Subject: Harvester head for thinning, framework tender

We are a state forest enterprise. Our contractors thin young stands, and we want to buy 120 single-grip harvester heads a year under an open tender. The head hangs from a crane, grips a standing tree, fells it, strips its limbs, measures it and cuts it to length.

Stems are up to 400 mm across and 400 kg, with limbs up to 80 mm. Feeding should reach 4 m/s, with a pull of at least 13 kN. Small energy-wood trees, up to 50 mm, must be cut without running the saw. We need diameter, and length read in steps of 1 mm or less.

Between standing trees the open head may be 1,500 mm wide at most. Our cranes allow 850 kg for everything at the tip, without the stem. The tip takes a 35 mm cross pin between two 15 mm cheeks, 120 mm over their outer faces. The crane supplies 200 l/min at 23 MPa and 24 V behind a 20 A fuse, with a CAN bus. Hydraulic connections are ISO 8434-1: M30 x 2 for pressure and return, M18 x 1.5 for the drain and the two lines that turn the head. The cable has an M23 plug.

The heads work all year in rain, snow and sawdust. Chain oil must last a shift, or 800 cuts. The stem must not feed while the saw is out, and the cab's emergency stop must cut every drive on the head.

Many contractors will service these heads at the roadside, so bought parts should be available from more than one dealer, and what wears fastest should come off with hand tools. We look for a middle-priced head; standstill costs us more than a small saving.

The builder is a plate and welding shop with lathes and mills. It has no large press tools, and its welded frames come out within about 2 mm.

# The design

**What the stem asks of the head**

1. **Loads.** Head, rotator, link and crane tip are estimated at 695 kg. With a 400 kg stem, (695 + 400) x 9.81 = 10.7 kN hangs from the crane. An 80 mm limb that strikes a leading knife is taken as 37 kN, an estimate still to be tested. The coordinates below run x backward from the stem's sliding face, y sideways and z up the stem.

**Moving the stem on 200 l/min**

2. **Two driven rollers.** Each has a 398 cm³ wheel motor. Half the flow gives 100 / 0.398 = 251 rpm, and 356 mm across the spikes makes that 4.7 m/s. Two motors at 1,350 Nm pull 2 x 1,350 / 0.178 = 15.2 kN. Below about 340 cm³ the pull drops under 13 kN; above about 465 cm³ the speed drops under 4 m/s. A third roller with the same motor would cut the speed to 3.1 m/s. Smaller motors would restore it, but add a motor, drum and hoses for no more pull.

3. **Rollers that stay square.** If each motor were fixed to its arm, its axis would turn through the arm's 60 degrees. So each motor sits on a carrier, and a steering link keeps it parallel to the frame. One 50 mm cylinder pulls the arms together with 30.5 kN after friction. The squeeze is 30.5 x 95 / 241 = 12 kN throughout, because both levers shorten together. A crossed rod makes the arms move alike.

4. **The steering link is the hard-worked piece.** On a 480 mm stem, the most that the mouth could take, it carries 12 x 175 / 46 = 46 kN; I size it for 50 kN. It bows by 34 mm, so its 25 x 40 mm section sees 50,000 x 34 / 6,667 + 50 = 305 MPa. That is too near the limit of S355, so it is wear steel, on greased 30 mm pins.

**Holding and stripping**

5. **Four curved knives and a fixed top knife.** The upper pair shares one cylinder and a crossed link. At 2,400 Nm and 525 mm to the tip, each upper knife holds 4.6 kN, against a stem weight of 3.9 kN when the stem is held near its middle. A shared cylinder for the lower pair would run through the measuring wheel, so each lower knife has its own cylinder, pointing backward. Left and right blades lie at different heights and can cross.

**Two ways to cut**

6. **Saw for timber.** With a 400 mm stem against the idler, its far side lies about 605 mm from the saw's pivot. The chain's nose reaches 628 + 34 + 8 = 670 mm. The 19 cm³ motor takes 171 l/min at 9,000 rpm.

7. **Guillotine for energy wood.** It gives 4,850 / 0.228 = 21 kN at the stem when shut. A blade for every size would need many times that at 400 mm. The guillotine shares the near lower knife's pin, and a shelf between their hubs supports that pin. The edge closes 3 mm over a fixed counter blade.

**Hanging, turning and tilting**

8. **Rotator and braked link.** A bought 60 kN vane rotator is rated for over five times the static load. Its 1,650 Nm turns a 12 m, 400 kg stem, held at the middle, at 1,650 / 4,800 = 0.34 rad/s². A free link would let the head swing on; each of its two pins has a spring-loaded brake. At a friction coefficient of 0.35 it gives 2 x 10,400 x 0.35 x 0.026 = 190 Nm.

9. **Tilt.** Two 50 mm cylinders push with 81 kN together. Upright, their lever is 60 mm, which gives 4.9 kNm; 3.3 kNm is left at the other end. With its centre of mass 0.4 m from the pins, a cautious assumption, the 555 kg that tilts needs 2.2 kNm. Upright, a 400 mm stem held at its middle adds 400 x 9.81 x 0.525 = 2.1 kNm, 4.3 kNm in all. If the 55 kg that the pieces add to the estimate tilts too, it is about 4.5 kNm, still under 4.9 but by less than a tenth. So the tilt holds by calculation; the centre of mass must be worked out from the model to confirm it.

**Few lines over the crane**

10. **Valves on the head.** Ten functions would need twenty work lines from the crane. A ten-section valve bank on the rear wall needs pressure, return, drain and one cable. On the connection plate the cable's M23 socket faces the crane, since facing the head it would leave the crane's plug nothing to enter; its own moulded cable runs on to the head. Hoses and cable hang in a spiral guard with a slack loop for swing and rotation. Eight valve coils at 0.9 A draw 7.2 A of the 20 A available.

11. **Stopping safely.** Valve power comes through the cab's emergency stop. Without it the pump is unloaded and closed spools hold the arms, knives and tilt. The rotator's valve is on the crane, so the stop must cut that one there. A home switch at the saw bar lets the controller block feeding.

12. **Measuring.** A toothed 132 mm wheel with 1,024 pulses gives 415 / 1,024 = 0.41 mm a step. Its arm presses with 90 / 0.132 = 0.7 kN. Magnetic rings on the upper knife hubs give the diameter.

13. **Chain oil.** A square tube under the link shelves holds 114 x 114 x 344 mm = 4.5 l. A stainless tube on the tilt frame is its header and adds 0.7 l.

**Making 120 a year from plate**

- Frame, arms and tilt frame: mostly S355 plate, 6 to 25 mm, laser-cut, bent where needed and welded. A cast frame would need large patterns for few pieces.
- Blades and ribs of the four curved knives: 450 HB wear steel. The blades are rolled to large radii, then ground.
- Knife shoulders and swing link: sand-cast, since their thick, changing sections would take many plates.
- Spikes: 286 a head, or 34,320 a year, which justifies cold heading.
- Pins: 42CrMo4, turned from hardened and tempered bar. Hubs: turned tube with bronze bushes.
- Pin holes in the frame are reamed in line after welding. A shim pack of 0 to 4 mm under each main hub takes up the shop's 2 mm scatter.
- Electronics: a milled aluminium case with an O-ring.
- Bought: motors, rotator, cylinders, valves, saw bar and chain, bearings, bushes, circlips, sensors and connectors.

**Order of assembly**

1. Weld the groups, ream, paint and press in the bushes.
2. Fit the electronics, measuring wheel, idler and saw motor.
3. Hang the arms, then the carriers with their motors, the links and the drums.
4. Fit the lower knives and guillotine, saw bar, upper knives and top knife.
5. Add the tilt frame with its rotator, the valve bank, link and crane tip.
6. Lay hoses and cables, close the covers, flush and calibrate.

For service, four screws free the rear hood. A 25 mm pin through leg and side wall locks the tilt. Guillotine blade, wear bar and top knife unscrew. The other knife blades are welded to their ribs, so a worn knife is taken off its pins whole and gets its new blade in the workshop. The counter blade is welded to the base plate, so a worn one means a workshop job for the head.

**Check against the brief**

- 400 mm stem: met. The spikes stand 498 mm apart and the knife tips just over 500 mm.
- 400 kg stem: rotator met by calculation, and grip too for a stem held near its middle. Grip on a stem held by its butt, and the welded structure, are to be tested.
- Feed: met by calculation, 15.2 kN and 4.7 m/s with the full flow. The spikes' grip is to be tested.
- 80 mm limbs: to be tested.
- 50 mm stems without the saw: the cut is to be tested, the hold is missed. The spikes close only to about 57 mm apart and the lower knives to 74 mm; both must close further.
- Length steps: met, 0.41 mm. Accuracy on bark, and that of the diameter, is to be tested.
- Width: missed. The head itself measures 1,326 mm over the feed hoses' guards, but the slack loop of the supply hoses beside it brings that to about 1,550 mm. The loop must come about 100 mm closer to the head, since 50 would leave nothing for its sway, and its slack for swing and rotation must then be worked out again. Above the head, the hose arm reaches about 1,100 mm out from the crane's pin.
- Mass: met by estimate. A sum over the pieces comes nearer 750 kg than 695, still under 850; the first head is to be weighed with its hoses and oil.
- Chain oil: about 1,000 cuts expected from 5.2 l; to be tested.
- Crane pin: its 35 mm and the 120 mm over the cheeks match. But the model bores the cheeks to 39 mm for bushes, and welds a brake housing and the hose arms to them; the buyer must be asked whether the crane tips may be altered so.
- Supply, hydraulic connections and cable: met.
- Emergency stop: provided for the head's own valves; the rotator depends on the crane's valve. Feed block: provided for by the home switch. Both are to be tested on the machine.
- Weather: sealed connectors and sensors; to be tested.
- Roadside service: met for the screwed wear parts, missed for the welded counter blade. It must be screwed on instead; whether screws find room there and hold against the guillotine's cut has to be worked out. The four curved knives come off whole with spanners, hexagon keys, circlip pliers and a screw puller; drawing their pressed pins at the roadside is to be tested. A second dealer for each bought part is still to be confirmed.
- Price: not costed; parts and welding hours must be priced before the tender.

Weak spots still open: the empty head hangs about 5 degrees toward the tree, so the rotator's place on the crown must be worked out again. The lower knives close only to about 74 mm, so thinner tops are held less well; their stroke or curve must change. The weld between spine and top plate, the 6 mm inner leg plates and the hose slack at full swing need testing first.

The model below still has the wide hose loop, the welded counter blade, and rollers and lower knives that close too little. I won't release it until all are put right.

design.py (build123d, millimetres) builds the pieces and their assembly, and ends with product, the parts list, where each made piece names the folder of its shop programs. Its other words: bodies: what moves as one, the first standing still; joins: how the copies of a body hold; joints: a tree, each at 0 in the pose drawn; loops: pins that close a linkage; cables: drawn only; order: each copy with the way it comes from, and how far; show: about six seconds of the product at work; stands: false if it is held, hung or bolted down; mounted: what a wall, door or bench holds; part_of: the larger machine; yearly: how many are made in a year; spec: the ratings, loads, sizes and flows of such a product; drives: what moves each axis; tools: tool points with their payload. Part 1 of 5:

FILE: design.py
"""Two-roller harvester head with guillotine, rotator and braked swing link.

The stem runs along z and slides on the spine at x = 0; the far side is +y.
Outlines are corners (x, y) or (x, y, radius). Knives, arms and their levers
are given for the far side, about their own pins.
"""
import math
from functools import cache
from typing import NamedTuple

from build123d import *


FAR, NEAR = 1, -1
SIDES = (FAR, NEAR)
GAP = 0.15  # fit-up of a welded joint
END_PLAY = 1  # between an eye and its lug

# Axes
UPPER_PIVOT, UPPER_TRAVEL = (85, 209), 63
LOWER_PIVOT, LOWER_TRAVEL, GUILLOTINE_TRAVEL = (-5, 228), 83, 100
ARM_PIVOT, CARRIER_PIVOT, ARM_TRAVEL = (175, 280), (-65, 305), 60
ROLLER_Y, ROLLER_Z = 427, 680
WHEEL_PIVOT, WHEEL_AXIS, WHEEL_TRAVEL = (58, 450), (8, 328), 25  # x, z
IDLER_AXIS = (25, 208)  # x, z
SAW_PIVOT, SAW_HOME, SAW_TRAVEL = (-150, 400), -57, 90
TILT_AXIS, TILT_LEAN, TILT_TRAVEL = (325, 560), 9, 120  # x, z
ROTATOR_TRAVEL, SWING_TRAVEL = 150, 60

# Frame levels and plates
WALL_T, WEB_T, PLATE_T, DECK_T, LUG_T, SPINE_T = 8, 10, 12, 15, 20, 25
WALL_BEND = 20
BASE_Z, LOWER_DECK_Z, MID_DECK_Z, TOP_Z = 145, 410, 838, 1156
BASE_TOP, LOWER_DECK_TOP, MID_DECK_TOP = (z + DECK_T for z in (BASE_Z, LOWER_DECK_Z, MID_DECK_Z))
REAR_X, REAR_TOP, FRAME_HALF, SPINE_HALF = 250, 1095, 160, 36
BAY_HALF, FRAME_TOP = FRAME_HALF - LUG_T, TOP_Z + DECK_T
FLOOR, CHAIN_GUARD_Z = [(56, -252, 30), (282, -252, 30), (282, 30, 60), (196, 246, 60), (56, 400, 8)], 66
BOX_WALL = [(-284, 410), (-284, 490), (-40, 490), (188, 240), (272, 28), (272, -242), (90, -242)]
BASE = [(-296, 500, 25), (-296, 320, 25), (-110, 210, 150), (-14, 90, 120), (-14, -160, 30), (-48, -192, 30), (-48, -270, 40), (18, -270, 20), (38, -252, 20),
        (286, -252, 30), (286, -170, 10), (420, -170, 10), (420, 170, 10), (300, 170, 40), (-35, 500, 40)]
NOSE_WALL = [(190, 66), (-271, 337), (-271, 482), (-70, 482)]
NOSE_TOP = [(186, LOWER_DECK_Z), (231, 215, 100), (400, 215), (420, 198)]  # along the wall, z
THROAT_PLATE, THROAT_SCREW = (-170, -62), (-112, 318)  # y from, to; y, z
KNIFE_POST, KNIFE_POST_Y = (45, 140), -192  # x from, to
PIN_SHELF, PIN_SHELF_Z = [(140, -184), (140, -226), (-20, -264, 30), (-44, -222, 30), (-8, THROAT_PLATE[0] - GAP)], 270  # carries the near lower pin between its two hubs
LOWER_DECK = [(0, 130, 60), (-42, 200, 30), (-42, 268, 36), (140, 326, 40), (222, 326, 40), (290, 215, 30), (290, FRAME_HALF + GAP), (REAR_X, FRAME_HALF + GAP)]
WHEEL_SLOT = [(16, -48, 6), (92, -48, 6), (92, -18, 6), (16, -18, 6)]
DECK_WINDOW = [(120, -110, 25), (225, -110, 25), (225, 110, 25), (120, 110, 25)]
SPINE_FOOT, SPINE_HEAD = [(185, 432), (SPINE_HALF, 468, 12)], [(SPINE_HALF, 1132, 70), (120, 1138)]
BAND, BAND_Z = [(6, SPINE_HALF + 1), (36, 252), (150, 332), (212, 332)], (826, 868)
TOP_PLATE = [(-6, 0, 60), (-70, 165, 8), (55, 253, 30), (128, 253, 30), (205, 160, 15)]
UPPER_WEB = [(125, MID_DECK_TOP), (REAR_X, MID_DECK_TOP), (REAR_X, 1106), (205, TOP_Z), (120, TOP_Z), (120, 1141), (194, 1136, 16), (194, 897, 20), (125, 888)]
DECK_GUSSET, DECK_GUSSET_X = [(FRAME_HALF, MID_DECK_TOP), (322, MID_DECK_TOP), (322, 863), (245, 912, 80), (FRAME_HALF, 935)], 206
SIDE_WALL = [(REAR_X + WEB_T, BASE_TOP), (412, BASE_TOP), (412, 280, 30), (436, 320, 30), (436, 490, 40), (390, 610, 80), (368, 680, 80), (368, 1068, 20), (REAR_X + WEB_T, 1068)]
SIDE_WINDOW = (308, 880, 48, 300)  # x, z, wide, high
BUNDLE_HOLE, BUNDLE_HOLE_D, TILT_SWITCH_AT, SWITCH_D = (335, 226), 104, (279, 675), 18  # x, z
LOCK_AT, LOCK_D = (308, 700), 26  # a 25 mm service pin through far leg and side wall locks the tilt
REAR_WINDOWS = [(0, 262, 270, 130), (0, 515, 220, 80), (-108, 930, 44, 90), (108, 930, 44, 90)]  # y, z, wide, high
BUFFER_Y, BUFFER_D, BUFFER_H, MID_DECK_REAR = 222, 30, 20, 229

# Pins, bushes and hubs
TILT_PIN, ARM_PIN, KNIFE_PIN, CARRIER_PIN, CYLINDER_PIN, LINK_PIN = 45, 40, 35, 30, 25, 20
CRANK_PIN_D, HEAVY_PIN = 35, 30  # tilt cranks; steering links and guillotine cylinder
PIN_PLAY = 0.06  # off every pin
PIN_STEP, PIN_SHORT, PIN_PROUD = 5, 1, 0.5  # one cap clamps its lug against the pin's shoulder, the other sits on the pin
PIN_SCREW, PIN_TAP, PIN_DRILL, RELIEF_R, RELIEF_DEPTH = 12, 26, 33, 1, 0.3
CAP_D, CAP_TOP_D, CAP_H = 54, 38, 11
PIN_HEAD_H, PIN_HEAD_OVER, PIN_TAIL = 4, 8, 5
PIN_SEAT, PIN_PRESS = 9, 0.05  # the ground length under a head that is pressed into its lug, and its interference
FORK_SPARE, PLATE_SPARE = 3, 1.5  # a circlip stands so far off a wide welded fork, or a narrow stack, for their scatter
ROD_SHIMS, ROD_SHIM_D = {"far roller": ("Sync shim", FORK_SPARE), "tail": ("Tail shim", PLATE_SPARE)}, 35  # the sync rod hangs on shim rings, which fill that room
PULLER, PULLER_TAP, PULLER_DRILL, GREASE_WAY = 10, 14, 20, 4  # the thread in a pin's head that draws it
CIRCLIPS = {20: (19, 1.2), 25: (23.9, 1.2), 30: (28.6, 1.5), 35: (33, 1.5), 80: (76.5, 2.5)}  # DIN 471: groove, thickness
CIRCLIP_LUGS = {20: (4, 2.6, 2, 4, 3.6), 25: (4.4, 3, 2, 4, 4.2), 30: (5, 3.5, 2, 4.4, 4.8), 35: (5.6, 3.9, 2.5, 5, 5.4), 80: (8.6, 7.4, 3, 6, 9.3)}  # lug, back, hole, lug width, gap
BUSH_WALL, BUSH_L, BUSH_FLANGE, BUSH_COLLAR, BUSH_PRESS = 3, 28, 2.5, 16, 0.04
HUB_D, CARRIER_TUBE_D, BOSS_D, BOSS_H, COLLAR_H = 60, 50, 70, 29, 15
HUB_CLEAR, SHIM_PACK = BUSH_FLANGE + 0.5, 2  # the pack under each hub is made up, 0 to 4 thick, to suit the welded gap
HUB_FOOT, TILT_BOSS_H = HUB_CLEAR + SHIM_PACK, BOSS_H - SHIM_PACK
SHIM_RINGS = {TILT_PIN: 55, ARM_PIN: 50, KNIFE_PIN: 45, CARRIER_PIN: 42}  # DIN 988: outside
NIPPLE_D, NIPPLE_TAP, NIPPLE_DRILL = 8, 7, 11
EAR_RING, EAR_END, HEAVY_END, LEVER, LINK_LEVER = 42, 24, 30, 75, 70
LINK_END, LINK_W, SYNC_W, LINK_BUSH_D, LEVER_BUSH_D = 22, 34, 26, 23, 28
EYE_L = 60
FORK = EYE_L + 2 * END_PLAY
LONG_GRIP, SHORT_GRIP = FORK + 2 * LUG_T, 2 * (LUG_T + END_PLAY)

# Knives
BLADE_T, BEVEL_ANGLE, BEVEL_LAND = 12, 30, 1
BACK_BEVEL = 14  # high: along an upper blade's lower edge, on the side of the stem
UPPER_BLADE, UPPER_BLADE_R, UPPER_BLADE_H = [(-147, -11), (-345, 104), (-522, 56)], 380, 110
UPPER_RIB = [(-500, 92, 10), (-420, 128, 150), (-310, 142, 150), (-160, 138, 90), (-25, 36)]
UPPER_RIB_Z, UPPER_BLADE_DROP = {FAR: 900, NEAR: 1022}, 5
UPPER_LEVER_ANGLE, UPPER_LINK_ANGLE = -39, 156
UPPER_EAR_Z = UPPER_RIB_Z[NEAR]
SHOULDER = [(0, 0, -335, 122), (18, 1, -322, 114), (36, 2, -296, 98), (50, 3, -272, 80), (58, 4, -256, 66)]  # height, draft, nose x, flank y
KNIFE_GUSSET = [(HUB_D / 2, 0), (HUB_D / 2, -60), (75, -60), (92, -18, 40), (140, -8), (140, 0)]
HUB_GUSSET, HUB_GUSSET_ANGLE = (135, 6), 172  # reach and toe; it stiffens the far upper hub between shoulder and ear
LOWER_BLADE, LOWER_BLADE_R = [(-31.6, -4.6), (-350, 80), (-492, 30)], 420
LOWER_RIB = [(-498, 56, 14), (-412, 154, 70), (-276, 190, 70), (-86, 104, 200), (52, 72)]
FAR_RIB = [(-483, 46, 6), (-390, 104, 150), (-250, 112, 200), (-86, 80, 200), (52, 72)]
LOWER_EAR_Z, LOWER_LEVER_ANGLE, LOWER_ANCHOR = 290, 38, (315, 215)
LOWER_TOP_EAR_Z = LOWER_EAR_Z + LUG_T + FORK
FAR_BLADE_Z, NEAR_BLADE_TOP = (274, 404, 460, 420), 332  # root from, to; edge; tip
WEAR_BAR, WEAR_BAR_T = [(-118, 62, 10), (-270, 104, 100), (-392, 92, 10), (-385, 132, 10), (-268, 168, 100), (-128, 108, 10)], 30
WEAR_BAR_SCREWS = [(-336, 128), (-312, 134), (-150, 95)]
GUILLOTINE_Z = BASE_TOP + HUB_FOOT
GUILLOTINE = [(-40, -6), (-172, 110, 40), (-328, 136, 12), (-348, 178, 12), (-324, 198, 12), (-180, 200, 50), (-50, 118, 80), (80, 64)]
GUILLOTINE_RIB, GUILLOTINE_RIB_H = [(-318, 184), (-182, 184), (-20, 24)], (14, 70)
GUILLOTINE_EDGE, BLADE_OVERLAP = (150, 365), 3  # from, to, off the pin; shut, the edge lies along the counter blade and so far over it
BLADE_BACK = GUILLOTINE_RIB[0][1] - WEB_T / 2 - GAP  # the rib takes the thrust of the cut
GUILLOTINE_BACK = [(-338, BLADE_BACK), (-186, BLADE_BACK, 40), (-126, 114, 8)]
GUILLOTINE_SCREWS = [(-296, 156), (-242, 152), (-188, 140)]
GUILLOTINE_LEVER, GUILLOTINE_LEVER_ANGLE, GUILLOTINE_ANCHOR, GUILLOTINE_FOOT = 85, 24, (368, 225), (270, 410)  # the foot of its lugs: x from, to
COUNTER_X, COUNTER_L, COUNTER_LAND, COUNTER_ANGLE, SHEAR_GAP = -14, 150, 2, 35, 0.5  # the counter blade stands on the base plate's edge
TOP_KNIFE, TOP_KNIFE_R, TOP_KNIFE_H = [(-58, -156), (4, 0), (-58, 156)], 60, (50, 100)
KNIFE_FOOT, KNIFE_FOOT_SCREWS = [(-3, 0, 60), (-67, 162, 4), (48, 162, 10)], [(20, 135), (34, 70)]
TOP_GUSSET, TOP_GUSSET_Y = [(0, 0), (52, 0), (52, 6), (0, 44)], 146
RING_D, RING_H, READER = 76, 8, (18, 36, 28)  # diameter sensors

# Roller arms
ARM_LOW_Z, ARM_HIGH_Z, ARM_ROOT, ARM_TIP, ARM_LEVER = 484, 786, 45, 30, 95
ARM_GUSSET = [(22, 0), (215, 0), (215, 6), (175, 20, 80), (128, FORK), (22, FORK)]
STEER_OFFSET, STEER_Z, STEER_BOW = (38, -50), 736, 34
STEER_T, STEER_W, STEER_END, STEER_BUSH_D = 25, 40, 26, 36  # the link pulls 50 kN on the largest stem
SHELF_X, CARRIER_RING, CARRIER_HOOK = 160, 36, (-14, 20)  # the lug ends short of the motor's flange, on each side of the tube
CARRIER_X = -110
CARRIER_PLATE = [(-142, 103, 6), (-85, 103, 20), (-52, 140, 40), (70, 140, 50), (132, 108, 30), (172, 108, 12), (172, -80, 30), (85, -140, 50), (-142, -140, 6)]
MOTOR_D, MOTOR_REAR, MOTOR_FLANGE_D, MOTOR_PCD, MOTOR_SCREWS = 170, 120, 240, 208, (30, 75, 120, -30, -75, -120)
PORT_BLOCK, PORT_BLOCK_H = [(60, -50), (118, -50), (148, -95), (180, -127), (154, -153), (119, -118), (60, -118)], 90
GUARD_AT, GUARD_W, GUARD_H, GUARD_T, GUARD_LIP, GUARD_BEND = (1, 591), 80, 182, 6, 36, 14
GUARD_SCREWS = [(-11, -18), (11, -18)]
GUARD_RING_ID, GUARD_RING_T = 250, 5
DRUM_D, DRUM_T, DRUM_W, DRUM_FRONT, DRUM_WEB = 324, 10, 188, -305, 55
HUB_PCD, HUB_STUDS, HUB_PILOT, HUB_STUD_D = 140, 10, 92, 14
DRUM_WINDOW, DRUM_WINDOWS = [(100, -15, 7), (136, -27, 7), (136, 27, 7), (100, 15, 7)], 5
SPIKE_D, SPIKE_TIP, SPIKE_FOOT, SPIKE_H, SPIKE_ROWS = 22, 6, 3, 16, 26
SPIKE_PLACES = ((21, 56, 91, 126, 153, 176), (38, 73, 108, 143, 172))  # from the rim, in alternate rows

# Measuring wheel and idler
WHEEL_D, WHEEL_ROOT, WHEEL_TEETH, WHEEL_DISC_T, WHEEL_HUB_D, WHEEL_HUB_W = 132, 116, 30, 4, 108, 24
WHEEL_PCD, WHEEL_SEAT, WHEEL_ARM_Y, WHEEL_RAM_AT, WHEEL_RAM_ANCHOR = 80, 66, -23, 72, (222, 383)
BEARING_D, BEARING_OD, BEARING_W, BEARING_SHOULDER, BEARING_PRESS = 20, 42, 16, 2, 0.012
BEARING_RING, BEARING_STOP, SHIM_T = 28, 37, 1  # over the inner ring; within the outer ring's shoulder
ENCODER_D, ENCODER_H, ENCODER_PCD = 66, 18, 54
WHEEL_STUB, MAGNET_SCREW, MAGNET_H, MAGNET_GAP = 5, 8, 4, 1  # the encoder reads a magnet that is screwed into the shaft's end
IDLER_D, IDLER_CORE, IDLER_W, IDLER_TEETH, IDLER_RINGS, IDLER_PITCH, IDLER_RING_T = 82, 65, 92, 18, 5, 19, 6

# Saw
SAW_NOSE_D, SAW_FLANGE_D, SAW_PCD, SAW_BUSH_D = 80, 128, 106, 88
HOLDER_Z, HOLDER_RING, HOLDER_LEVER, HOLDER_LEVER_ANGLE, SAW_ANCHOR = 115, 58, 68, 133, (118, 232)
BAR_GROOVE, BAR_GROOVE_DEPTH = 2, 7
BAR_Z, BAR_T, BAR, BAR_SCREWS = 87.5, 5, [(76, 30), (330, 46), (628, 34)], (92, 142)  # along the bar, half width
SPROCKET_D, CHAIN_H, CHAIN_W, CUTTER_H, CUTTER_PITCH = 78, 8, 8, 4, 41  # 0.404 inch chain
CATCHER_AT, CATCHER_D, HOME_SWITCH_AT, SAW_HOSE_HOLES = (-66, 0), 16, (-68, 314), [(88, 261), (14, 331), (-24, 294)]

# Covers
SHEET_T, SHEET_BEND = 3, 6
COVER_TOP, COVER_RISE, COVER_SKIRT, COVER_INNER_L, COVER_SCREW_Z = 303, 50, 73, 132, 190
COVER_WINDOWS, COVER_WINDOW = (30, 78, 126), (34, 36)
HOOD_X, HOOD_Z, HOOD_RISE, HOOD_SCREWS = 478, (330, 1078), 36, [(385, 375), (352, 940)]

# Chain oil tank, valve bank and head module
OIL_TANK, OIL_TANK_T, OIL_TANK_R, OIL_TANK_L = 120, 3, 6, 344  # square tube, under the link shelves
OIL_TANK_PORTS = (-22, 28), (-36, -36)  # in each end, off its middle: filler or level switch; union
BANK_X, BANK_Z, BANK_T, BANK_W, BANK_ENDS, BANK_FOOT = REAR_X + WEB_T, 395, 105, 140, (70, 30), 15  # ends: inlet section, end plate
SECTIONS = {"saw motor": 50, "far roller": 50, "near roller": 50, "roller": 40, "guillotine": 40, "lower": 40, "tilt": 40, "saw": 40, "wheel": 40, "upper": 40}  # widths, upward
BANK_H = sum(BANK_ENDS) + sum(SECTIONS.values())
WORK_PORT_Y, SPOOL_X, COIL_D, COIL_Y = 24, 62, 32, (84, 108)
INLET_PORTS = {"pressure": (27, 44), "return": (80, 44), "drain": (27, -6), "far roller": (80, -6), "near roller": (80, -50), "saw motor": (27, -50)}  # x, y, underneath; the last three take the motors' case drains
BANK_SCREWS = [(y, z) for half, z in ((BANK_W / 2 + 14, 65), (45, BANK_H + 14)) for y in (-half, half)]
CASE_Z, CASE, CASE_WALL, CASE_FLOOR, CASE_SCREWS, CASE_FEET, LID_T = 1014, (200, 100, 52), 10, 12, (93, 43), 112, 10
SEAL, SEAL_R, SEAL_CORD, SEAL_GROOVE = (182, 86), 11, 2.5, (3, 2)  # the O-ring is squeezed by a fifth
SOCKETS = {"near valves": -69, "supply": -23, "sensors": 23, "far valves": 69}  # along the lid; none stands over its own plug, so that the leads let the lid be lifted
SOCKET_THREAD, PLUG_THREAD, SOCKET_HEX, SOCKET_H, PLUG_L = 25, 23, 5, 18, 46  # the board's plugs pass through the tapped holes
BOARD, BOARD_T, BOARD_SCREWS, BOARD_LIFT = (164, 74), 1.6, (76, 31), 8
BOARD_PLUGS = {"sensors": (-74, 0), "near valves": (21, -29), "far valves": (21, 29), "supply": (73, -8)}

# Tilt frame, about its pins and along the rotator: a backward, h upward
LEG_Y, LEG_X, LEG_END, LEG_KNEE, LEG_LIP = (190, 250), (249, 331), 43, 560, 5
CROWN_H, CROWN_HALF, CROWN_A, ARCH_HALF, ARCH_KNEE = 687, 135, (-150, 128), 96, 548
FRONT_KNEE_Z, FRONT_TOP = 1135, (196, 1214)
ROTATOR_A, ROTATOR_PCD, ROTATOR_SCREWS = -24, 150, 6
CRANK, CRANK_ANGLE, TILT_EYE, TILT_EYE_L = 105, -57, (400, 1035), 38
TILT_Y = sum(LEG_Y) / 2
TANK_D, TANK_T, TANK_AT, TANK_Z, TANK_FLOOR, TANK_MITRE = 65, 2, (322, -290), (675, 1014), 770, 35
TANK_WINDOW, TANK_TURN, TANK_SADDLES, FILLER_D = (30, 28, 735), -50, (800, 950), 27

# Rotator, swing link and crane tip
ROTATOR_D, ROTATOR_FLANGE_D, ROTATOR_PIN_H, ROTATOR_LUG_W = 218, 186, 255, 56
LINK_L, LINK_R, LINK_GAP, LINK_HALF, BARREL_D, BARREL_L, LINK_DRAFT, LINK_STOCK = 137, 54, 62, 60, 96, 88, 1.5, 3
BRAKE_D, BRAKE_L, BRAKE_BORE, BRAKE_DEPTH, BRAKE_PCD, BRAKE_SCREWS, BRAKE_CAP_T = 98, 62, 70, 53, 85, 12, 14
BRAKE_DISC_D, BRAKE_DISC_T, BRAKE_FLANGE_T, BRAKE_PLATE_T = 68, 3, 10, 6
SPRINGS, SPRING_FITTED, SPRING_GUIDE, THRUST_D, THRUST_T = 5, 4.2, 30.5, 45, 6  # in series, with 3.5 mm of travel
ADJUSTER, ADJUSTER_L, CAP_SPIGOT = 16, 16, 2  # a set screw in the cap sets the springs and takes up wear
KEYWAYS, KEYWAY_W, KEYWAY_R, KEYWAY_DEPTH = (15, 135, 255), 10, 36, 40  # the brake plate's ears slide in these
CRANE_CHEEK = [(0, 0, 56), (250, 215, 75)]
HOSE_ARM = [(120, 105, 10), (170, 30, 40), (335, -5, 50), (640, 235, 200), (1080, 290, 12), (1080, 350, 12), (620, 290, 250), (335, 62, 30), (215, 160, 10)]
HOSE_ARM_SCREW = (345, 38)
BULKHEAD_AT, BULKHEAD_LEAN, BULKHEAD_L = (1020, 305), -25, 170  # y, z
BULKHEAD_PORTS = [(-30, -58, 30), (30, -58, 30), (28, 4, SOCKET_THREAD), (-28, 4, 18), (-28, 58, 18), (28, 58, 18)]  # pressure, return, cable, case drain, rotator
UNIONS = {30: (2, 41, 10, 9, 19), 18: (1.5, 24, 7, 6, 10)}  # ISO 8434-1 bulkhead unions: pitch, hexagon, its height, lock nut, bore
UNION_NOSE, UNION_SHANK = 26, 34

# Spiral hose guards: outside, pitch, open turns, path
GUARD_WALL, GUARD_SLIT = 1.5, 3
BUNDLE_GUARD = (110, 42, 2, [(160, 800, 1705), (207, 800, 1576), (265, 790, 1398), (305, 778, 1137), (355, 755, 830), (440, 765, 585), (570, 820, 365)])
BUNDLE_SLACK = [(725, 830, 195), (875, 720, 125), (880, 550, 125), (745, 445, 165), (525, 415, 210), (BUNDLE_HOLE[0] + 30, 300, BUNDLE_HOLE[1])]  # the loop that the swing and the rotator draw on
LOOP_GUARDS = {FAR: (62, 30, 1, [(62, 632, 643), (60, 625, 550), (72, 605, 455), (112, 565, 362), (165, 480, 292)]),
               NEAR: (62, 30, 1, [(64, -632, 646), (97, -628, 545), (138, -598, 432), (165, -545, 335), (165, -475, 284)])}
NEAR_GUARD_END = 100, 10  # the angle at which its strip starts, and the hole there for a tie


class Ram(NamedTuple):
    """A bought hydraulic cylinder: pins along z, rod along +x. The ends of its stroke are the stops of its joint."""
    bore: float
    rod: float
    closed: float
    stroke: float
    base_pin: float
    rod_pin: float
    eye: float
    ports: tuple


ROLLER_RAM = Ram(50, 25, 405, 176, CYLINDER_PIN, CYLINDER_PIN, EYE_L, (0, 1, 0))
UPPER_RAM = Ram(50, 25, 323, 157, CYLINDER_PIN, CYLINDER_PIN, EYE_L, (0, 0, -1))
LOWER_RAM = Ram(50, 25, 267, 100, CYLINDER_PIN, CYLINDER_PIN, EYE_L, (0, -1, 0))
GUILLOTINE_RAM = Ram(70, 40, 297, 131, HEAVY_PIN, HEAVY_PIN, EYE_L, (0, -1, 0))
TILT_RAM = Ram(50, 30, 382, 182, CYLINDER_PIN, CRANK_PIN_D, TILT_EYE_L, (0, 1, 0))
SAW_RAM = Ram(32, 18, 252, 92, LINK_PIN, LINK_PIN, LUG_T, (0, 0, -1))
WHEEL_RAM = Ram(20, 12, 160, 32, LINK_PIN, LINK_PIN, LUG_T, (0, 1, 0))

SOCKET_HEADS = {3: (5.5, 2.5), 4: (7, 3), 5: (8.5, 4), 6: (10, 5), 8: (13, 6), 10: (16, 8), 12: (18, 10), 16: (24, 14)}  # ISO 4762: head, key
CLEARANCE = {3: 3.4, 4: 4.5, 5: 5.5, 6: 6.6, 8: 9, 10: 11, 12: 13.5, 14: 15.5, 16: 17.5, 18: 18.5, 30: 30.5}
UP = (Align.CENTER, Align.CENTER, Align.MIN)
DOWN = (Align.CENTER, Align.CENTER, Align.MAX)


# Drawing aids

def polar(radius, angle, about=(0, 0)):
    return about[0] + radius * math.cos(math.radians(angle)), about[1] + radius * math.sin(math.radians(angle))


def bearing(a, b):
    return math.degrees(math.atan2(b[1] - a[1], b[0] - a[0]))


def sided(point, side):
    return point[0], side * point[1], *point[2:]


def pair(*points):
    return [sided(p, side) for p in points for side in SIDES]


def both(half):
    """A whole outline from its half on the +y side."""
    return [*half, *(sided(p, NEAR) for p in reversed(half) if p[1])]


def ring_of(diameter, count, start=0):
    return [polar(diameter / 2, start + 360 * k / count) for k in range(count)]


def beside(path, offset):
    """The corners of a path, moved to its left."""
    ways = [bearing(a, b) for a, b in zip(path, path[1:])]
    turns = [(u, (v - u + 180) % 360 - 180) for u, v in zip([ways[0], *ways], [*ways, ways[-1]])]
    return [polar(offset / math.cos(math.radians(turn / 2)), way + turn / 2 + 90, p) for p, (way, turn) in zip(path, turns)]


def closed(bends):
    """A face from points and three-point arcs, joined by straight lines."""
    edges = []
    for this, following in zip(bends, [*bends[1:], bends[0]]):
        if len(this) == 3:
            edges.append(Edge.make_three_point_arc(*this))
        if math.dist(this[-1], following[0]) > 1e-6:
            edges.append(Edge.make_line(this[-1], following[0]))
    face = Face(Wire(edges))
    return face if face.normal_at().Z > 0 else Face(Wire([e.reversed() for e in reversed(edges)]))


def outline(corners):
    """A face through corners, each rounded by its radius."""
    bends = []
    for before, p, after in zip([corners[-1], *corners], corners, [*corners[1:], corners[0]]):
        if len(p) < 3:
            bends.append([p])
            continue
        way = bearing(before, p)
        turn = (bearing(p, after) - way + 180) % 360 - 180
        start = polar(-p[2] * math.tan(math.radians(abs(turn) / 2)), way, p)
        square = math.copysign(90, turn)
        centre = polar(p[2], way + square, start)
        bends.append([polar(p[2], way - square + turn * k / 2, centre) for k in range(3)])
    return closed(bends)


def belt(discs):
    """The face that a belt encloses, laid anticlockwise round discs (x, y, radius)."""
    normals = [bearing(a, b) - math.degrees(math.acos((a[2] - b[2]) / math.dist(a[:2], b[:2]))) for a, b in zip(discs, [*discs[1:], discs[0]])]
    return closed([[polar(d[2], start + (end - start) % 360 * k / 2, d) for k in range(3)] for d, start, end in zip(discs, [normals[-1], *normals], normals)])


def star(tip_d, root_d, teeth):
    """The outline of a toothed wheel."""
    return outline([polar(d / 2, 360 * (k + f) / teeth) for k in range(teeth) for d, f in ((root_d, 0.1), (tip_d, 0.44), (tip_d, 0.56), (root_d, 0.9))])


def holes(diameter, *places):
    """Cuts round holes in the sketch at hand."""
    with Locations(*[tuple(p[:2]) for p in places]):
        Circle(diameter / 2, mode=Mode.SUBTRACT)


def turn_about_z(profile, mode=Mode.ADD):
    """Revolves corners (r, z) in the part at hand."""
    revolve(Plane.XZ * outline(profile), Axis.Z, mode=mode)


def hexagon(across, height):
    """Adds spanner flats to the part at hand."""
    extrude(outline(ring_of(across / math.cos(math.radians(30)), 6)), amount=height)


def drill(at, along, diameter, depth, pilot=None, pilot_depth=0):
    """Sinks a hole in the part at hand; a tapped one goes on at its pilot's size."""
    for d, deep in ((diameter, depth), (pilot, pilot_depth)):
        if d:
            add(Solid.make_cylinder(d / 2, deep, Plane(at, z_dir=along)), mode=Mode.SUBTRACT)


# Bent plate

class Blank(NamedTuple):
    """A flat blank and its bends (from, to, angle, radius); what stays flat lies left of each bend."""
    flat: Face
    t: float
    bends: list
    base: tuple
    place: Plane


def k_factor(radius, t):
    return 0.38 if radius <= t else 0.43 if radius <= 3 * t else 0.5


def allowance(angle, radius, t):
    return math.radians(abs(angle)) * (radius + k_factor(radius, t) * t)


class Strip:
    """A plate that stands on a plane and is bent along a path, its middle line. Its flat runs along x; y is the height."""

    def __init__(self, path, t, radius, on=Plane.XY):
        ways = [bearing(a, b) for a, b in zip(path, path[1:])]
        self.t, self.radius, self.marks, self.angles, self.length = t, radius, [], [], math.dist(*path[:2])
        for before, after, a, b in zip(ways, ways[1:], path[1:], path[2:]):
            angle = (before - after + 180) % 360 - 180
            setback, bent = (radius + t / 2) * math.tan(math.radians(abs(angle) / 2)), allowance(angle, radius, t)
            self.marks.append(self.length - setback + bent / 2)
            self.angles.append(angle)
            self.length += math.dist(a, b) - 2 * setback + bent
        along = on.x_dir * math.cos(math.radians(ways[0])) + on.y_dir * math.sin(math.radians(ways[0]))
        self.place = Plane(on.from_local_coords(beside(path, t / 2)[0]), x_dir=along, z_dir=along.cross(on.z_dir))

    def blank(self, flat):
        flat = flat.faces()[0]
        box = flat.bounding_box()
        bends = [((s, box.min.Y - 1), (s, box.max.Y + 1), angle, self.radius) for s, angle in zip(self.marks, self.angles)]
        first = self.marks[0] - allowance(self.angles[0], self.radius, self.t) / 2
        across = flat.intersect(Edge.make_line((first - 2, box.min.Y - 1), (first - 2, box.max.Y + 1))).edges()[0]
        return Blank(flat, self.t, bends, tuple(across.center())[:2], self.place)


def hipped(eaves, rise, skirts, cuts, place, overrun=0):
    """The blank of a cover: a flat top, and along each eave a 45 degree slope and a skirt. Skirts and cuts are (along the eave, below it)."""
    setback, bent = (SHEET_BEND + SHEET_T) * math.tan(math.pi / 8), allowance(45, SHEET_BEND, SHEET_T)
    slope, top = rise * math.sqrt(2) - 2 * setback, beside(eaves, rise + setback)
    ways = [bearing(a, b) for a, b in zip(eaves, eaves[1:])]
    mitres = [0, *(math.tan(math.radians((v - u) % 360 / 2)) for u, v in zip(ways, ways[1:])), 0]
    top[0] = polar(-overrun, ways[0], top[0])
    faces, windows, bends = [outline(top)], [], []
    for k, (start, way) in enumerate(zip(eaves, ways)):
        length = math.dist(start, eaves[k + 1])
        at = lambda u, v: polar(v - rise - setback, way - 90, polar(u, way, start))
        below = lambda u, depth, *r: (*at(u, 2 * bent + slope + depth - setback), *r)
        ends = lambda inset: (inset * mitres[k] + 0.5 * bool(mitres[k]), length - inset * mitres[k + 1] - 0.5 * bool(mitres[k + 1]))
        (a, b), (c, d) = ends(rise + setback), ends((setback + SHEET_T) / math.sqrt(2))
        a -= overrun * (k == 0)
        skirt = [below(min(max(u, c), d) if k or u >= 0 else u, *rest) for u, *rest in skirts[k]]
        faces.append(outline([at(a, 0), at(a, bent), at(c, bent + slope), at(c, 2 * bent + slope), *skirt, at(d, 2 * bent + slope), at(d, bent + slope), at(b, bent), at(b, 0)]))
        windows += [Face(Wire.make_circle(cut[2] / 2, Plane(below(*cut[:2])))) if len(cut) == 3 else outline([below(*p) for p in cut]) for cut in cuts[k]]
        bends += [(at(c, 1.5 * bent + slope), at(d, 1.5 * bent + slope), 45, SHEET_BEND), (at(a, bent / 2), at(b, bent / 2), 45, SHEET_BEND)]
    flat = faces[0].fuse(*faces[1:]).clean().cut(*windows).faces()[0]
    return Blank(flat, SHEET_T, bends, tuple(faces[0].center())[:2], place)


def folded(blank, *bevels):
    """The blank as it leaves the brake. A bevel is the corners (y, z) of what is ground off all along a strip."""
    t, solids = blank.t, []
    widths = [allowance(angle, radius, t) for _, _, angle, radius in blank.bends]
    zones = [outline([*beside(bend[:2], w / 2), *beside(bend[:2], -w / 2)[::-1]]) for bend, w in zip(blank.bends, widths)]
    flanges = list(blank.flat.cut(*zones).faces())
    section = lambda corners, x=0: Face(Wire.make_polygon([(x, y, z) for y, z in corners]))

    def grow(flange, place):
        plate = Solid.extrude(flange, (0, 0, t))
        solids.append(place * (plate.cut(*[Solid.extrude(section(bevel, -1), (2000, 0, 0)) for bevel in bevels]) if bevels else plate))
        for (p, q, angle, radius), zone, w in zip(blank.bends, zones, widths):
            if flange.distance_to(Edge.make_line(*beside((p, q), w / 2)).trim(0.01, 0.99)) > 1e-4 or zone in done:
                continue
            done.append(zone)
            root = Plane(beside((p, q), w / 2)[0], x_dir=polar(1, bearing(p, q) - 90), z_dir=(0, 0, 1)).location
            axis = Axis((0, 0, t + radius if angle > 0 else -radius), (0, -math.copysign(1, angle), 0))
            for patch in blank.flat.intersect(zone).faces():
                patch = root.inverse() * patch
                stations = sorted({round(v.X, 5) for v in patch.vertices()})
                span = lambda x: sorted(v.Y for v in patch.intersect(Edge.make_line((x, -2000), (x, 2000))).vertices())
                for x0, x1 in zip(stations, stations[1:]):
                    inner = [span(x0 + (x1 - x0) * f) for f in (0.25, 0.75)]
                    spans = [[u + (v - u) * (k / 2 - 0.5) for u, v in zip(*inner)] for k in range(5)]
                    low, high = min(s[0] for s in spans), max(s[1] for s in spans)
                    tapers = math.dist(*inner) > 1e-6
                    cut = section([(low, 0), (high, 0), (high, t), (low, t)])
                    for bevel in bevels:
                        cut = cut.cut(section([(y - root.position.Y, z) for y, z in bevel])).faces()[0]
                    arc = Solid.revolve(cut.rotate(axis, abs(angle) * x0 / w), abs(angle) * (x1 - x0) / w, axis)
                    for edge, beyond in ((0, low - 5), (1, high + 5)) if tapers else ():
                        if abs(spans[0][edge] - spans[-1][edge]) > 1e-6:
                            rows = [(x0 + (x1 - x0) * f, spans[0][edge] + (spans[-1][edge] - spans[0][edge]) * f) for f in (-0.02, 0.25, 0.5, 0.75, 1.02)]
                            arc = arc.cut(Solid.make_loft([section([(y, -2), (beyond, -2), (beyond, t + 2), (y, t + 2)]).outer_wire().rotate(axis, abs(angle) * x / w) for x, y in rows]))
                    solids.append(place * root * arc)
            swing = Pos(axis.position) * Rot(0, -angle, 0) * Pos(-axis.position) * Pos(-w, 0, 0)
            for child in [f for f in flanges if f.distance_to(Edge.make_line(*beside((p, q), -w / 2)).trim(0.01, 0.99)) < 1e-4]:
                flanges.remove(child)
                grow(child, place * root * swing * root.inverse())

    done, first = [], [f for f in flanges if f.bounding_box().min.X < blank.base[0] and f.distance_to(blank.base) < 1e-6]
    if len(blank.bends) == 1:  # an arch stands on two feet
        first = [f for f in flanges if f.center().X < blank.bends[0][0][0]]
    for flange in first:
        flanges.remove(flange)
        grow(flange, blank.place.location)
    return solids[0].fuse(*solids[1:], tol=1e-4).clean()


def bevel_on(top, outside):
    """What the wheel takes off a blade whose edge lies at the height top. outside: 1 for the strip's upper face, -1 for its underside."""
    slope = 1 / math.tan(math.radians(BEVEL_ANGLE))
    corners = [(top + slope, BEVEL_LAND - 1), (top + slope, BLADE_T + 1), (top - (BLADE_T + 1 - BEVEL_LAND) * slope, BLADE_T + 1)]
    return [(y, z if outside > 0 else BLADE_T - z) for y, z in corners]


def back_bevel(outside):
    high, deep = BACK_BEVEL, BACK_BEVEL * math.tan(math.radians(BEVEL_ANGLE))
    return [(y, z if outside < 0 else BLADE_T - z) for y, z in ((-high / 4, BLADE_T - 1.25 * deep), (2 * high, BLADE_T + deep), (-high / 4, BLADE_T + deep))]


# Sizes that follow from the others
ARM_L, ARM_ANGLE = math.dist(ARM_PIVOT, CARRIER_PIVOT), bearing(ARM_PIVOT, CARRIER_PIVOT)
STEER_ANCHOR = tuple(a + b for a, b in zip(ARM_PIVOT, STEER_OFFSET))
STEER_PIN = tuple(a + b for a, b in zip(CARRIER_PIVOT, STEER_OFFSET))
ROLLER_EYE = polar(ARM_LEVER, ARM_ANGLE, ARM_PIVOT)
UPPER_EYE, LOWER_EYE = polar(LEVER, UPPER_LEVER_ANGLE, UPPER_PIVOT), polar(LEVER, LOWER_LEVER_ANGLE, LOWER_PIVOT)
GUILLOTINE_EYE = polar(GUILLOTINE_LEVER, GUILLOTINE_LEVER_ANGLE, LOWER_PIVOT)
KNIFE_LINK_PINS = polar(LINK_LEVER, UPPER_LEVER_ANGLE, UPPER_PIVOT), sided(polar(LINK_LEVER, UPPER_LINK_ANGLE, UPPER_PIVOT), NEAR)
TAIL_ANGLE = 180 - ARM_ANGLE - ARM_TRAVEL  # of the near arm's tail, so that the crossed rod closes both arms alike
SYNC_PINS, SYNC_Z = (ROLLER_EYE, sided(polar(ARM_LEVER, TAIL_ANGLE, ARM_PIVOT), NEAR)), ARM_LOW_Z - END_PLAY - LUG_T
CRANK_PIN = polar(CRANK, CRANK_ANGLE, TILT_AXIS)
WHEEL_ARM_L, WHEEL_ARM_ANGLE = math.dist(WHEEL_PIVOT, WHEEL_AXIS), bearing(WHEEL_PIVOT, WHEEL_AXIS)
WHEEL_RAM_EYE = polar(WHEEL_RAM_AT, WHEEL_ARM_ANGLE, WHEEL_PIVOT)
SAW_EYE = polar(HOLDER_LEVER, SAW_HOME + HOLDER_LEVER_ANGLE, SAW_PIVOT)
UPPER_HUB_Z = MID_DECK_TOP + COLLAR_H + HUB_FOOT, TOP_Z - BOSS_H - HUB_CLEAR
FAR_HUB_Z = BASE_TOP + HUB_FOOT, LOWER_DECK_Z - HUB_CLEAR
GUILLOTINE_HUB_Z = GUILLOTINE_Z, PIN_SHELF_Z - HUB_CLEAR
NEAR_HUB_Z = PIN_SHELF_Z + DECK_T + HUB_FOOT, LOWER_DECK_Z - HUB_CLEAR
ARM_TUBE_Z = LOWER_DECK_TOP + BOSS_H + HUB_FOOT, MID_DECK_Z - BOSS_H - HUB_CLEAR
CARRIER_TUBE_Z = ARM_LOW_Z + LUG_T + HUB_FOOT, ARM_HIGH_Z - HUB_CLEAR
LEG_BOSS_Y = FRAME_HALF + TILT_BOSS_H + HUB_FOOT, LEG_Y[1] + 3
STEER_GRIP = STEER_T + 2 * (DECK_T + END_PLAY)
COUNTER_H = GUILLOTINE_Z + LUG_T - SHEAR_GAP - BASE_TOP
IDLER_LUG_Y = IDLER_W / 2 + SHIM_T + GAP
TILT_EYE_GRIP = TILT_EYE_L + 2 * END_PLAY + 2 * WEB_T
MAIN_PINS = {  # diameter; the lug's face at the small end, the shoulder, the lug's face at the large end
    "upper": (KNIFE_PIN, MID_DECK_Z, MID_DECK_TOP + COLLAR_H, FRAME_TOP),
    "lower": (KNIFE_PIN, LOWER_DECK_TOP + COLLAR_H, LOWER_DECK_Z, BASE_Z),
    "arm": (ARM_PIN, LOWER_DECK_Z, LOWER_DECK_TOP + BOSS_H, MID_DECK_TOP),
    "carrier": (CARRIER_PIN, ARM_LOW_Z, ARM_LOW_Z + LUG_T, ARM_HIGH_Z + LUG_T),
    "tilt": (TILT_PIN, BAY_HALF, FRAME_HALF, LEG_BOSS_Y[1] + BUSH_FLANGE),  # full size all through the frame's boss, where it bends most
}
PIN_SIZES = {  # headed pins: diameter, from the head to the circlip
    "Cylinder pin": (CYLINDER_PIN, LONG_GRIP + FORK_SPARE),
    "Sync pin": (CYLINDER_PIN, LONG_GRIP + LUG_T + 2 * END_PLAY + FORK_SPARE),
    "Guillotine pin": (HEAVY_PIN, LONG_GRIP + FORK_SPARE),
    "Steering pin": (HEAVY_PIN, STEER_GRIP + PLATE_SPARE),
    "Lever pin": (CYLINDER_PIN, SHORT_GRIP + PLATE_SPARE),
    "Tilt eye pin": (CYLINDER_PIN, TILT_EYE_GRIP + PLATE_SPARE),
    "Crank pin": (CRANK_PIN_D, TILT_Y + TILT_EYE_L / 2 + END_PLAY - BAY_HALF + PLATE_SPARE),
    "Link pin": (LINK_PIN, SHORT_GRIP + PLATE_SPARE),
    "Idler pin": (LINK_PIN, 2 * (IDLER_LUG_Y + WEB_T) + PLATE_SPARE),
}
COVER_EAVES = beside([polar(COVER_INNER_L, bearing(NOSE_WALL[1], NOSE_WALL[0]), NOSE_WALL[1]), *NOSE_WALL[1:]], WALL_T / 2 + SHEET_T)
COVER_SCREWS = [(0, -18), (0, 98), (2, 45), (2, 170)]  # eave, along it


# Main frame

def make_box_floor():
    with BuildPart() as floor:
        with BuildSketch():
            add(outline(FLOOR))
        extrude(amount=WALL_T)
    return floor.part


def box_wall_blank():
    strip = Strip(BOX_WALL, WALL_T, WALL_BEND)
    with BuildSketch() as flat:
        step = strip.marks[1] + 100
        add(outline([(0, CHAIN_GUARD_Z, 20), (step, CHAIN_GUARD_Z, 30), (step + 55, WALL_T), (strip.length, WALL_T), (strip.length, BASE_Z), (0, BASE_Z)]))
        with Locations(*[((a + b) / 2, 48) for a, b in zip(strip.marks[2:], strip.marks[3:])]):
            SlotOverall(110, 40, mode=Mode.SUBTRACT)  # sawdust and snow leave here
    return strip.blank(flat.sketch)


def make_box_wall():
    with BuildPart() as wall:
        add(folded(box_wall_blank()))
    return wall.part


def make_base_plate():
    with BuildPart() as plate:
        with BuildSketch():
            add(outline(BASE))
            holes(KNIFE_PIN, *pair(LOWER_PIVOT))
            holes(SAW_NOSE_D + 0.4, SAW_PIVOT)
            holes(10, *[polar(SAW_PCD / 2, 45 + 90 * k, SAW_PIVOT) for k in range(4)])
            holes(SWITCH_D, HOME_SWITCH_AT)
            holes(40, SAW_HOSE_HOLES[1])
            holes(20, SAW_HOSE_HOLES[2])
            add(belt([(*SAW_HOSE_HOLES[0], 20), (*SAW_ANCHOR, 20)]), mode=Mode.SUBTRACT)
            with Locations((335, 0)):
                SlotOverall(220, 90, rotation=90, mode=Mode.SUBTRACT)  # drains the valve bay
        extrude(amount=DECK_T)
    return plate.part


def cover_screw_places():
    """Where the nose cover's screws stand, and the way that they face."""
    ways = [bearing(a, b) for a, b in zip(COVER_EAVES, COVER_EAVES[1:])]
    return [Plane((*polar(u, ways[k], COVER_EAVES[k]), COVER_SCREW_Z), z_dir=polar(1, ways[k] + 90)) for k, u in COVER_SCREWS]


def nose_wall_blank():
    strip = Strip(NOSE_WALL, WALL_T, WALL_BEND)
    with BuildSketch() as flat:
        add(outline([(0, BASE_TOP), (0, LOWER_DECK_Z), *NOSE_TOP, (strip.length, NOSE_TOP[-1][1]), (strip.length, BASE_TOP)]))
    return strip.blank(flat.sketch)


def make_nose_wall():
    with BuildPart() as wall:
        add(folded(nose_wall_blank()))
        for place in cover_screw_places():
            drill(place.origin, -place.z_dir, 8, SHEET_T + WALL_T + 1)
    return wall.part


def make_throat_plate():
    with BuildPart() as plate:
        with BuildSketch():
            with Locations((THROAT_PLATE[0], BASE_TOP)):
                Rectangle(THROAT_PLATE[1] - THROAT_PLATE[0], LOWER_DECK_Z - BASE_TOP, align=Align.MIN)
            holes(8, THROAT_SCREW)
        extrude(amount=WEB_T)
    return plate.part


def make_knife_post():
    with BuildPart() as post:
        with BuildSketch():
            with Locations((KNIFE_POST[0], BASE_TOP)):
                Rectangle(KNIFE_POST[1] - KNIFE_POST[0], LOWER_DECK_Z - BASE_TOP, align=Align.MIN)
        extrude(amount=PLATE_T)
    return post.part


def make_pin_shelf():
    with BuildPart() as shelf:
        with BuildSketch():
            add(outline([*PIN_SHELF, (WEB_T + GAP, THROAT_PLATE[0] - GAP), (WEB_T + GAP, THROAT_PLATE[0] + 50)]))
            with Locations((KNIFE_POST[0] - GAP, KNIFE_POST_Y + GAP)):
                Rectangle(KNIFE_POST[1], PLATE_T + 2 * GAP, align=(Align.MIN, Align.MAX), mode=Mode.SUBTRACT)
            holes(KNIFE_PIN, sided(LOWER_PIVOT, NEAR))
        extrude(amount=DECK_T)
    return shelf.part


def make_lower_deck():
    with BuildPart() as deck:
        with BuildSketch():
            add(outline(both(LOWER_DECK)))
            add([outline(WHEEL_SLOT), outline(DECK_WINDOW)], mode=Mode.SUBTRACT)
            holes(KNIFE_PIN - PIN_STEP, *pair(LOWER_PIVOT))
            holes(ARM_PIN - PIN_STEP, *pair(ARM_PIVOT))
        extrude(amount=DECK_T)
        chamfer([deck.edges().filter_by(GeomType.CIRCLE).sort_by_distance((*p, 0))[0] for p in pair(LOWER_PIVOT)], RELIEF_R)  # clears the radius under a pin's shoulder
    return deck.part


def make_spine():
    foot = [(SPINE_FOOT[0][0], LOWER_DECK_TOP), *SPINE_FOOT]
    with BuildPart() as spine:
        with BuildSketch():
            add(outline([*foot, *SPINE_HEAD, (SPINE_HEAD[-1][0], TOP_Z), (-SPINE_HALF, TOP_Z), *[(-y, *rest) for y, *rest in reversed(foot)]]))
        extrude(amount=SPINE_T)
    return spine.part


def reader_place(side):
    return Plane((*sided(polar(RING_D / 2 + 1 + READER[0] / 2, -75, UPPER_PIVOT), side), MID_DECK_TOP), x_dir=sided(polar(1, -75), side), z_dir=(0, 0, 1))


def make_mid_deck():
    edge = beside(BAND, -WALL_T / 2 - GAP)
    half = [(SPINE_T, SPINE_HALF + GAP), (edge[0][0], SPINE_HALF + GAP), *[(*p, WALL_BEND + 1) for p in edge[1:3]], (MID_DECK_REAR, edge[3][1], 15), (MID_DECK_REAR, FRAME_HALF + 15, 5), (REAR_X, FRAME_HALF + 15)]
    with BuildPart() as deck:
        with BuildSketch():
            add(outline(both(half)))
            add(outline(DECK_WINDOW), mode=Mode.SUBTRACT)
            holes(KNIFE_PIN - PIN_STEP, *pair(UPPER_PIVOT))
            holes(ARM_PIN, *pair(ARM_PIVOT))
            holes(5, *[tuple(reader_place(side).from_local_coords((0, y))) for side in SIDES for y in (-12, 12)])
        extrude(amount=DECK_T)
        for side in SIDES:
            drill((MID_DECK_REAR, side * BUFFER_Y, DECK_T / 2), (-1, 0, 0), 8, 14, 6.8, 19)
    return deck.part


def deck_band_blank(side):
    strip = Strip([sided(p, side) for p in BAND], WALL_T, WALL_BEND)
    thin, full = strip.marks[1] - 20, strip.marks[0] + 30
    with BuildSketch() as flat:
        add(outline([(0, BAND_Z[0]), (full, BAND_Z[0]), (thin, MID_DECK_Z - 4), (strip.length, MID_DECK_Z - 4), (strip.length, MID_DECK_TOP + 2), (thin, MID_DECK_TOP + 2), (full, BAND_Z[1]), (0, BAND_Z[1])]))
    return strip.blank(flat.sketch)


def make_deck_band(side):
    with BuildPart() as band:
        add(folded(deck_band_blank(side)))
    return band.part


def make_top_plate():
    with BuildPart() as plate:
        with BuildSketch():
            add(outline(both(TOP_PLATE)))
            holes(KNIFE_PIN, *pair(UPPER_PIVOT))
            holes(12, *pair(*KNIFE_FOOT_SCREWS))
            with Locations((130, 0)):
                SlotOverall(220, 90, rotation=90, mode=Mode.SUBTRACT)  # reaches the rotator's screws
        extrude(amount=DECK_T)
    return plate.part


def make_rear_wall():
    with BuildPart() as wall:
        with BuildSketch():
            with Locations((-FRAME_HALF, BASE_TOP)):
                Rectangle(2 * FRAME_HALF, REAR_TOP - BASE_TOP, align=Align.MIN)
            for y, z, wide, high in REAR_WINDOWS:
                with Locations((y, z)):
                    RectangleRounded(wide, high, 20, mode=Mode.SUBTRACT)
            holes(10, *[(y, BANK_Z + z) for y, z in BANK_SCREWS])
            holes(6, *[(side * CASE_FEET, CASE_Z + z) for side in SIDES for z in (-18, 18)])
        extrude(amount=WEB_T)
    return wall.part

def make_side_wall(side):
    with BuildPart() as wall:
        with BuildSketch():
            add(outline(SIDE_WALL))
            holes(TILT_PIN - PIN_STEP, TILT_AXIS)
            holes(CRANK_PIN_D, CRANK_PIN)
            holes(8, *HOOD_SCREWS)
            with Locations(SIDE_WINDOW[:2]):
                RectangleRounded(*SIDE_WINDOW[2:], 20, mode=Mode.SUBTRACT)
            if side == FAR:
                holes(BUNDLE_HOLE_D, BUNDLE_HOLE)
                holes(SWITCH_D, TILT_SWITCH_AT)
                holes(LOCK_D, LOCK_AT)
        extrude(amount=LUG_T)
        chamfer(wall.edges().filter_by(GeomType.CIRCLE).sort_by_distance((*TILT_AXIS, LUG_T * (side == NEAR)))[0], RELIEF_R)  # clears the radius under the pin's shoulder
    return wall.part


def make_upper_web():
    with BuildPart() as web:
        with BuildSketch():
            add(outline(UPPER_WEB))
        extrude(amount=LUG_T)
    return web.part


def make_deck_gusset():
    with BuildPart() as gusset:
        with BuildSketch():
            add(outline(DECK_GUSSET))
        extrude(amount=WALL_T)
    return gusset.part


def make_link_shelf():
    x, y = STEER_ANCHOR
    top, r = y + STEER_END, STEER_END - 0.1
    half = [(SHELF_X, FRAME_HALF + 10, 100), (x - 18, top, r), (x + STEER_END, top, r), (x + STEER_END, FRAME_HALF + 14, 10), (REAR_X, FRAME_HALF)]
    with BuildPart() as shelf:
        with BuildSketch():
            add(outline(both(half)))
            holes(HEAVY_PIN, *pair(STEER_ANCHOR))
        extrude(amount=DECK_T)
    return shelf.part


def make_lug(reach, foot, end, pin, t):
    """A lug with its pin at the origin and its foot at x = -reach."""
    with BuildPart() as lug:
        with BuildSketch():
            add(outline([(-reach, -foot), (0, -end), (0, end), (-reach, foot)]))
            Circle(end)
            holes(pin, (0, 0))
        extrude(amount=t)
    return lug.part


def make_anchor_lug():
    return make_lug(LOWER_ANCHOR[1] - FRAME_HALF, 38, EAR_END, CYLINDER_PIN, LUG_T)


def make_guillotine_lug():
    x, y = GUILLOTINE_ANCHOR
    with BuildPart() as lug:
        with BuildSketch():
            add(outline([(GUILLOTINE_FOOT[0], FRAME_HALF), (GUILLOTINE_FOOT[1], FRAME_HALF), polar(HEAVY_END, 10, (x, y)), polar(HEAVY_END, 170, (x, y)), (x - HEAVY_END - 2, y - HEAVY_END, 15)]))
            with Locations((x, y)):
                Circle(HEAVY_END + 1)
            holes(HEAVY_PIN, (x, y))
        extrude(amount=LUG_T)
    return lug.part


def make_wheel_lug():
    return make_lug(WHEEL_PIVOT[1] - LOWER_DECK_TOP, 28, LINK_END, LINK_PIN, WEB_T)


def make_idler_lug():
    return make_lug(IDLER_AXIS[1] - BASE_TOP, 26, LINK_END, LINK_PIN, WEB_T)


def make_ram_lug():
    return make_lug(REAR_X - WHEEL_RAM_ANCHOR[0], 24, LINK_END, LINK_PIN, LUG_T)


SAW_LUG_ANGLE = bearing(BOX_WALL[2], BOX_WALL[3]) - 90
SAW_LUG_REACH = math.dist(BOX_WALL[2], SAW_ANCHOR) * math.cos(math.radians(bearing(BOX_WALL[2], SAW_ANCHOR) - SAW_LUG_ANGLE)) - WALL_T / 2


def make_saw_lug():
    return make_lug(SAW_LUG_REACH, 24, LINK_END, LINK_PIN, LUG_T)


def make_boss(outside, bore, height):
    with BuildPart() as boss:
        Cylinder(outside / 2, height, align=UP)
        Hole(bore / 2)
        chamfer(boss.edges().filter_by(GeomType.CIRCLE), 0.5)
    return boss.part


def make_knife_boss():
    return make_boss(HUB_D, KNIFE_PIN, BOSS_H)


def make_knife_collar():
    return make_boss(HUB_D, KNIFE_PIN - PIN_STEP, COLLAR_H)


def make_arm_boss():
    return make_boss(BOSS_D, ARM_PIN, BOSS_H)


def make_arm_seat():
    return make_boss(BOSS_D, ARM_PIN - PIN_STEP, BOSS_H)


def make_tilt_boss():
    return make_boss(BOSS_D, TILT_PIN, TILT_BOSS_H)


def make_crank_boss():
    return make_boss(HUB_D, CRANK_PIN_D, TILT_Y - TILT_EYE_L / 2 - END_PLAY - FRAME_HALF)


# Pins and hubs

def make_main_pin(kind):
    """The small end stands on z = 0."""
    diameter, start, shoulder, end = MAIN_PINS[kind]
    r, small = (diameter - PIN_PLAY) / 2, (diameter - PIN_STEP - PIN_PLAY) / 2
    step, length = abs(shoulder - start) - PIN_SHORT, abs(end - start) - PIN_SHORT + PIN_PROUD
    centre, start = (small - RELIEF_DEPTH + RELIEF_R, step - RELIEF_R), 180 + math.degrees(math.acos(1 - RELIEF_DEPTH / RELIEF_R))
    relief = [polar(RELIEF_R, angle, centre) for angle in (start, 180, 90)]
    with BuildPart() as pin:
        revolve(Plane.XZ * closed([[(0, 0)], [(small - 1, 0)], [(small, 1)], relief, [(r - 0.3, step)], [(r, step + 0.3)], [(r, length - 1)], [(r - 1, length)], [(0, length)]]), Axis.Z)
        for z, way in ((0, 1), (length, -1)):
            drill((0, 0, z), (0, 0, way), PIN_SCREW, PIN_TAP, 10.2, PIN_DRILL)
    return pin.part


def make_pin_cap():
    with BuildPart() as cap:
        turn_about_z([(CLEARANCE[PIN_SCREW] / 2, 0), (CAP_D / 2, 0), (CAP_D / 2, 4), (CAP_TOP_D / 2, CAP_H), (13.5, CAP_H), (CLEARANCE[PIN_SCREW] / 2, CAP_H - 6.75)])
    return cap.part


def make_clip_pin(kind):
    """A headed pin with a press seat: the head stands on z = 0, and a DIN 471 circlip sits under the grip. A steering pin is greased through its head; the others have a puller thread there."""
    diameter, grip = PIN_SIZES[kind]
    r, head, (groove, clip) = (diameter - PIN_PLAY) / 2, (diameter + PIN_HEAD_OVER) / 2, CIRCLIPS[diameter]
    press, seat, end = (diameter + PIN_PRESS) / 2, -grip - GAP, -grip - PIN_TAIL
    with BuildPart() as pin:
        turn_about_z([(0, PIN_HEAD_H), (head - 1, PIN_HEAD_H), (head, PIN_HEAD_H - 1), (head, 0), (press, 0), (press, 0.5 - PIN_SEAT), (r, -PIN_SEAT), (r, seat), (groove / 2, seat),
                      (groove / 2, seat - clip - 0.1), (r, seat - clip - 0.1), (r, end + 1), (r - 1, end), (0, end)])
        if kind == "Steering pin":
            drill((0, 0, PIN_HEAD_H), (0, 0, -1), NIPPLE_D, NIPPLE_TAP, NIPPLE_D - 1, NIPPLE_DRILL)
            drill((0, 0, PIN_HEAD_H), (0, 0, -1), GREASE_WAY, PIN_HEAD_H + STEER_GRIP / 2 + GREASE_WAY)
            drill((0, -diameter / 2, -STEER_GRIP / 2), (0, 1, 0), GREASE_WAY - 0.5, diameter)
        else:
            drill((0, 0, PIN_HEAD_H), (0, 0, -1), PULLER, PULLER_TAP, 8.5, PULLER_DRILL)
    return pin.part


def make_hub(outside, pin, span, nipple_z):
    """A tube with a seat for a flanged bush in each end, and a grease nipple that faces +x."""
    length, seat, deep = span[1] - span[0], pin / 2 + BUSH_WALL, BUSH_L + 1
    waist = [(seat, length - deep), (seat - 1.5, length - deep), (seat - 1.5, deep), (seat, deep)] if length > 2.5 * deep else []
    with BuildPart() as hub:
        turn_about_z([(seat + 0.5, 0), (outside / 2, 0), (outside / 2, length), (seat + 0.5, length), (seat, length - 0.5), *waist, (seat, 0.5)])
        drill((0, 0, nipple_z - span[0]), (1, 0, 0), NIPPLE_D, outside)
    return hub.part


HUBS = {  # outside, pin, span, height of the nipple
    "upper": (HUB_D, KNIFE_PIN, UPPER_HUB_Z, 992),
    "far": (HUB_D, KNIFE_PIN, FAR_HUB_Z, 255),
    "near": (HUB_D, KNIFE_PIN, NEAR_HUB_Z, 341),
    "guillotine": (HUB_D, KNIFE_PIN, GUILLOTINE_HUB_Z, 214),
    "arm": (HUB_D, ARM_PIN, ARM_TUBE_Z, 660),
    "carrier": (CARRIER_TUBE_D, CARRIER_PIN, CARRIER_TUBE_Z, 620),
    "leg": (BOSS_D, TILT_PIN, LEG_BOSS_Y, sum(LEG_BOSS_Y) / 2),
}


def make_ear(lever, end=EAR_END, pin=CYLINDER_PIN):
    with BuildPart() as ear:
        with BuildSketch():
            add(belt([(0, 0, EAR_RING), (lever, 0, end)]))
            holes(HUB_D + 2 * GAP, (0, 0))
            holes(pin, (lever, 0))
        extrude(amount=LUG_T)
    return ear.part


def make_guillotine_ear():
    return make_ear(GUILLOTINE_LEVER, HEAVY_END, HEAVY_PIN)


def make_cylinder_ear():
    return make_ear(LEVER)


def make_link_ear():
    return make_ear(LINK_LEVER)


def make_link(length, width, end, bush, bow=0, t=LUG_T):
    with BuildPart() as link:
        with BuildSketch():
            if bow:
                SlotArc(Edge.make_three_point_arc((0, 0), (length / 2, bow), (length, 0)), width)
            else:
                Rectangle(length, width, align=(Align.MIN, Align.CENTER))
            with Locations((0, 0), (length, 0)):
                Circle(end)
            holes(bush, (0, 0), (length, 0))
        extrude(amount=t)
    return link.part


def make_knife_link():
    return make_link(math.dist(*KNIFE_LINK_PINS), LINK_W, EAR_END, LEVER_BUSH_D)
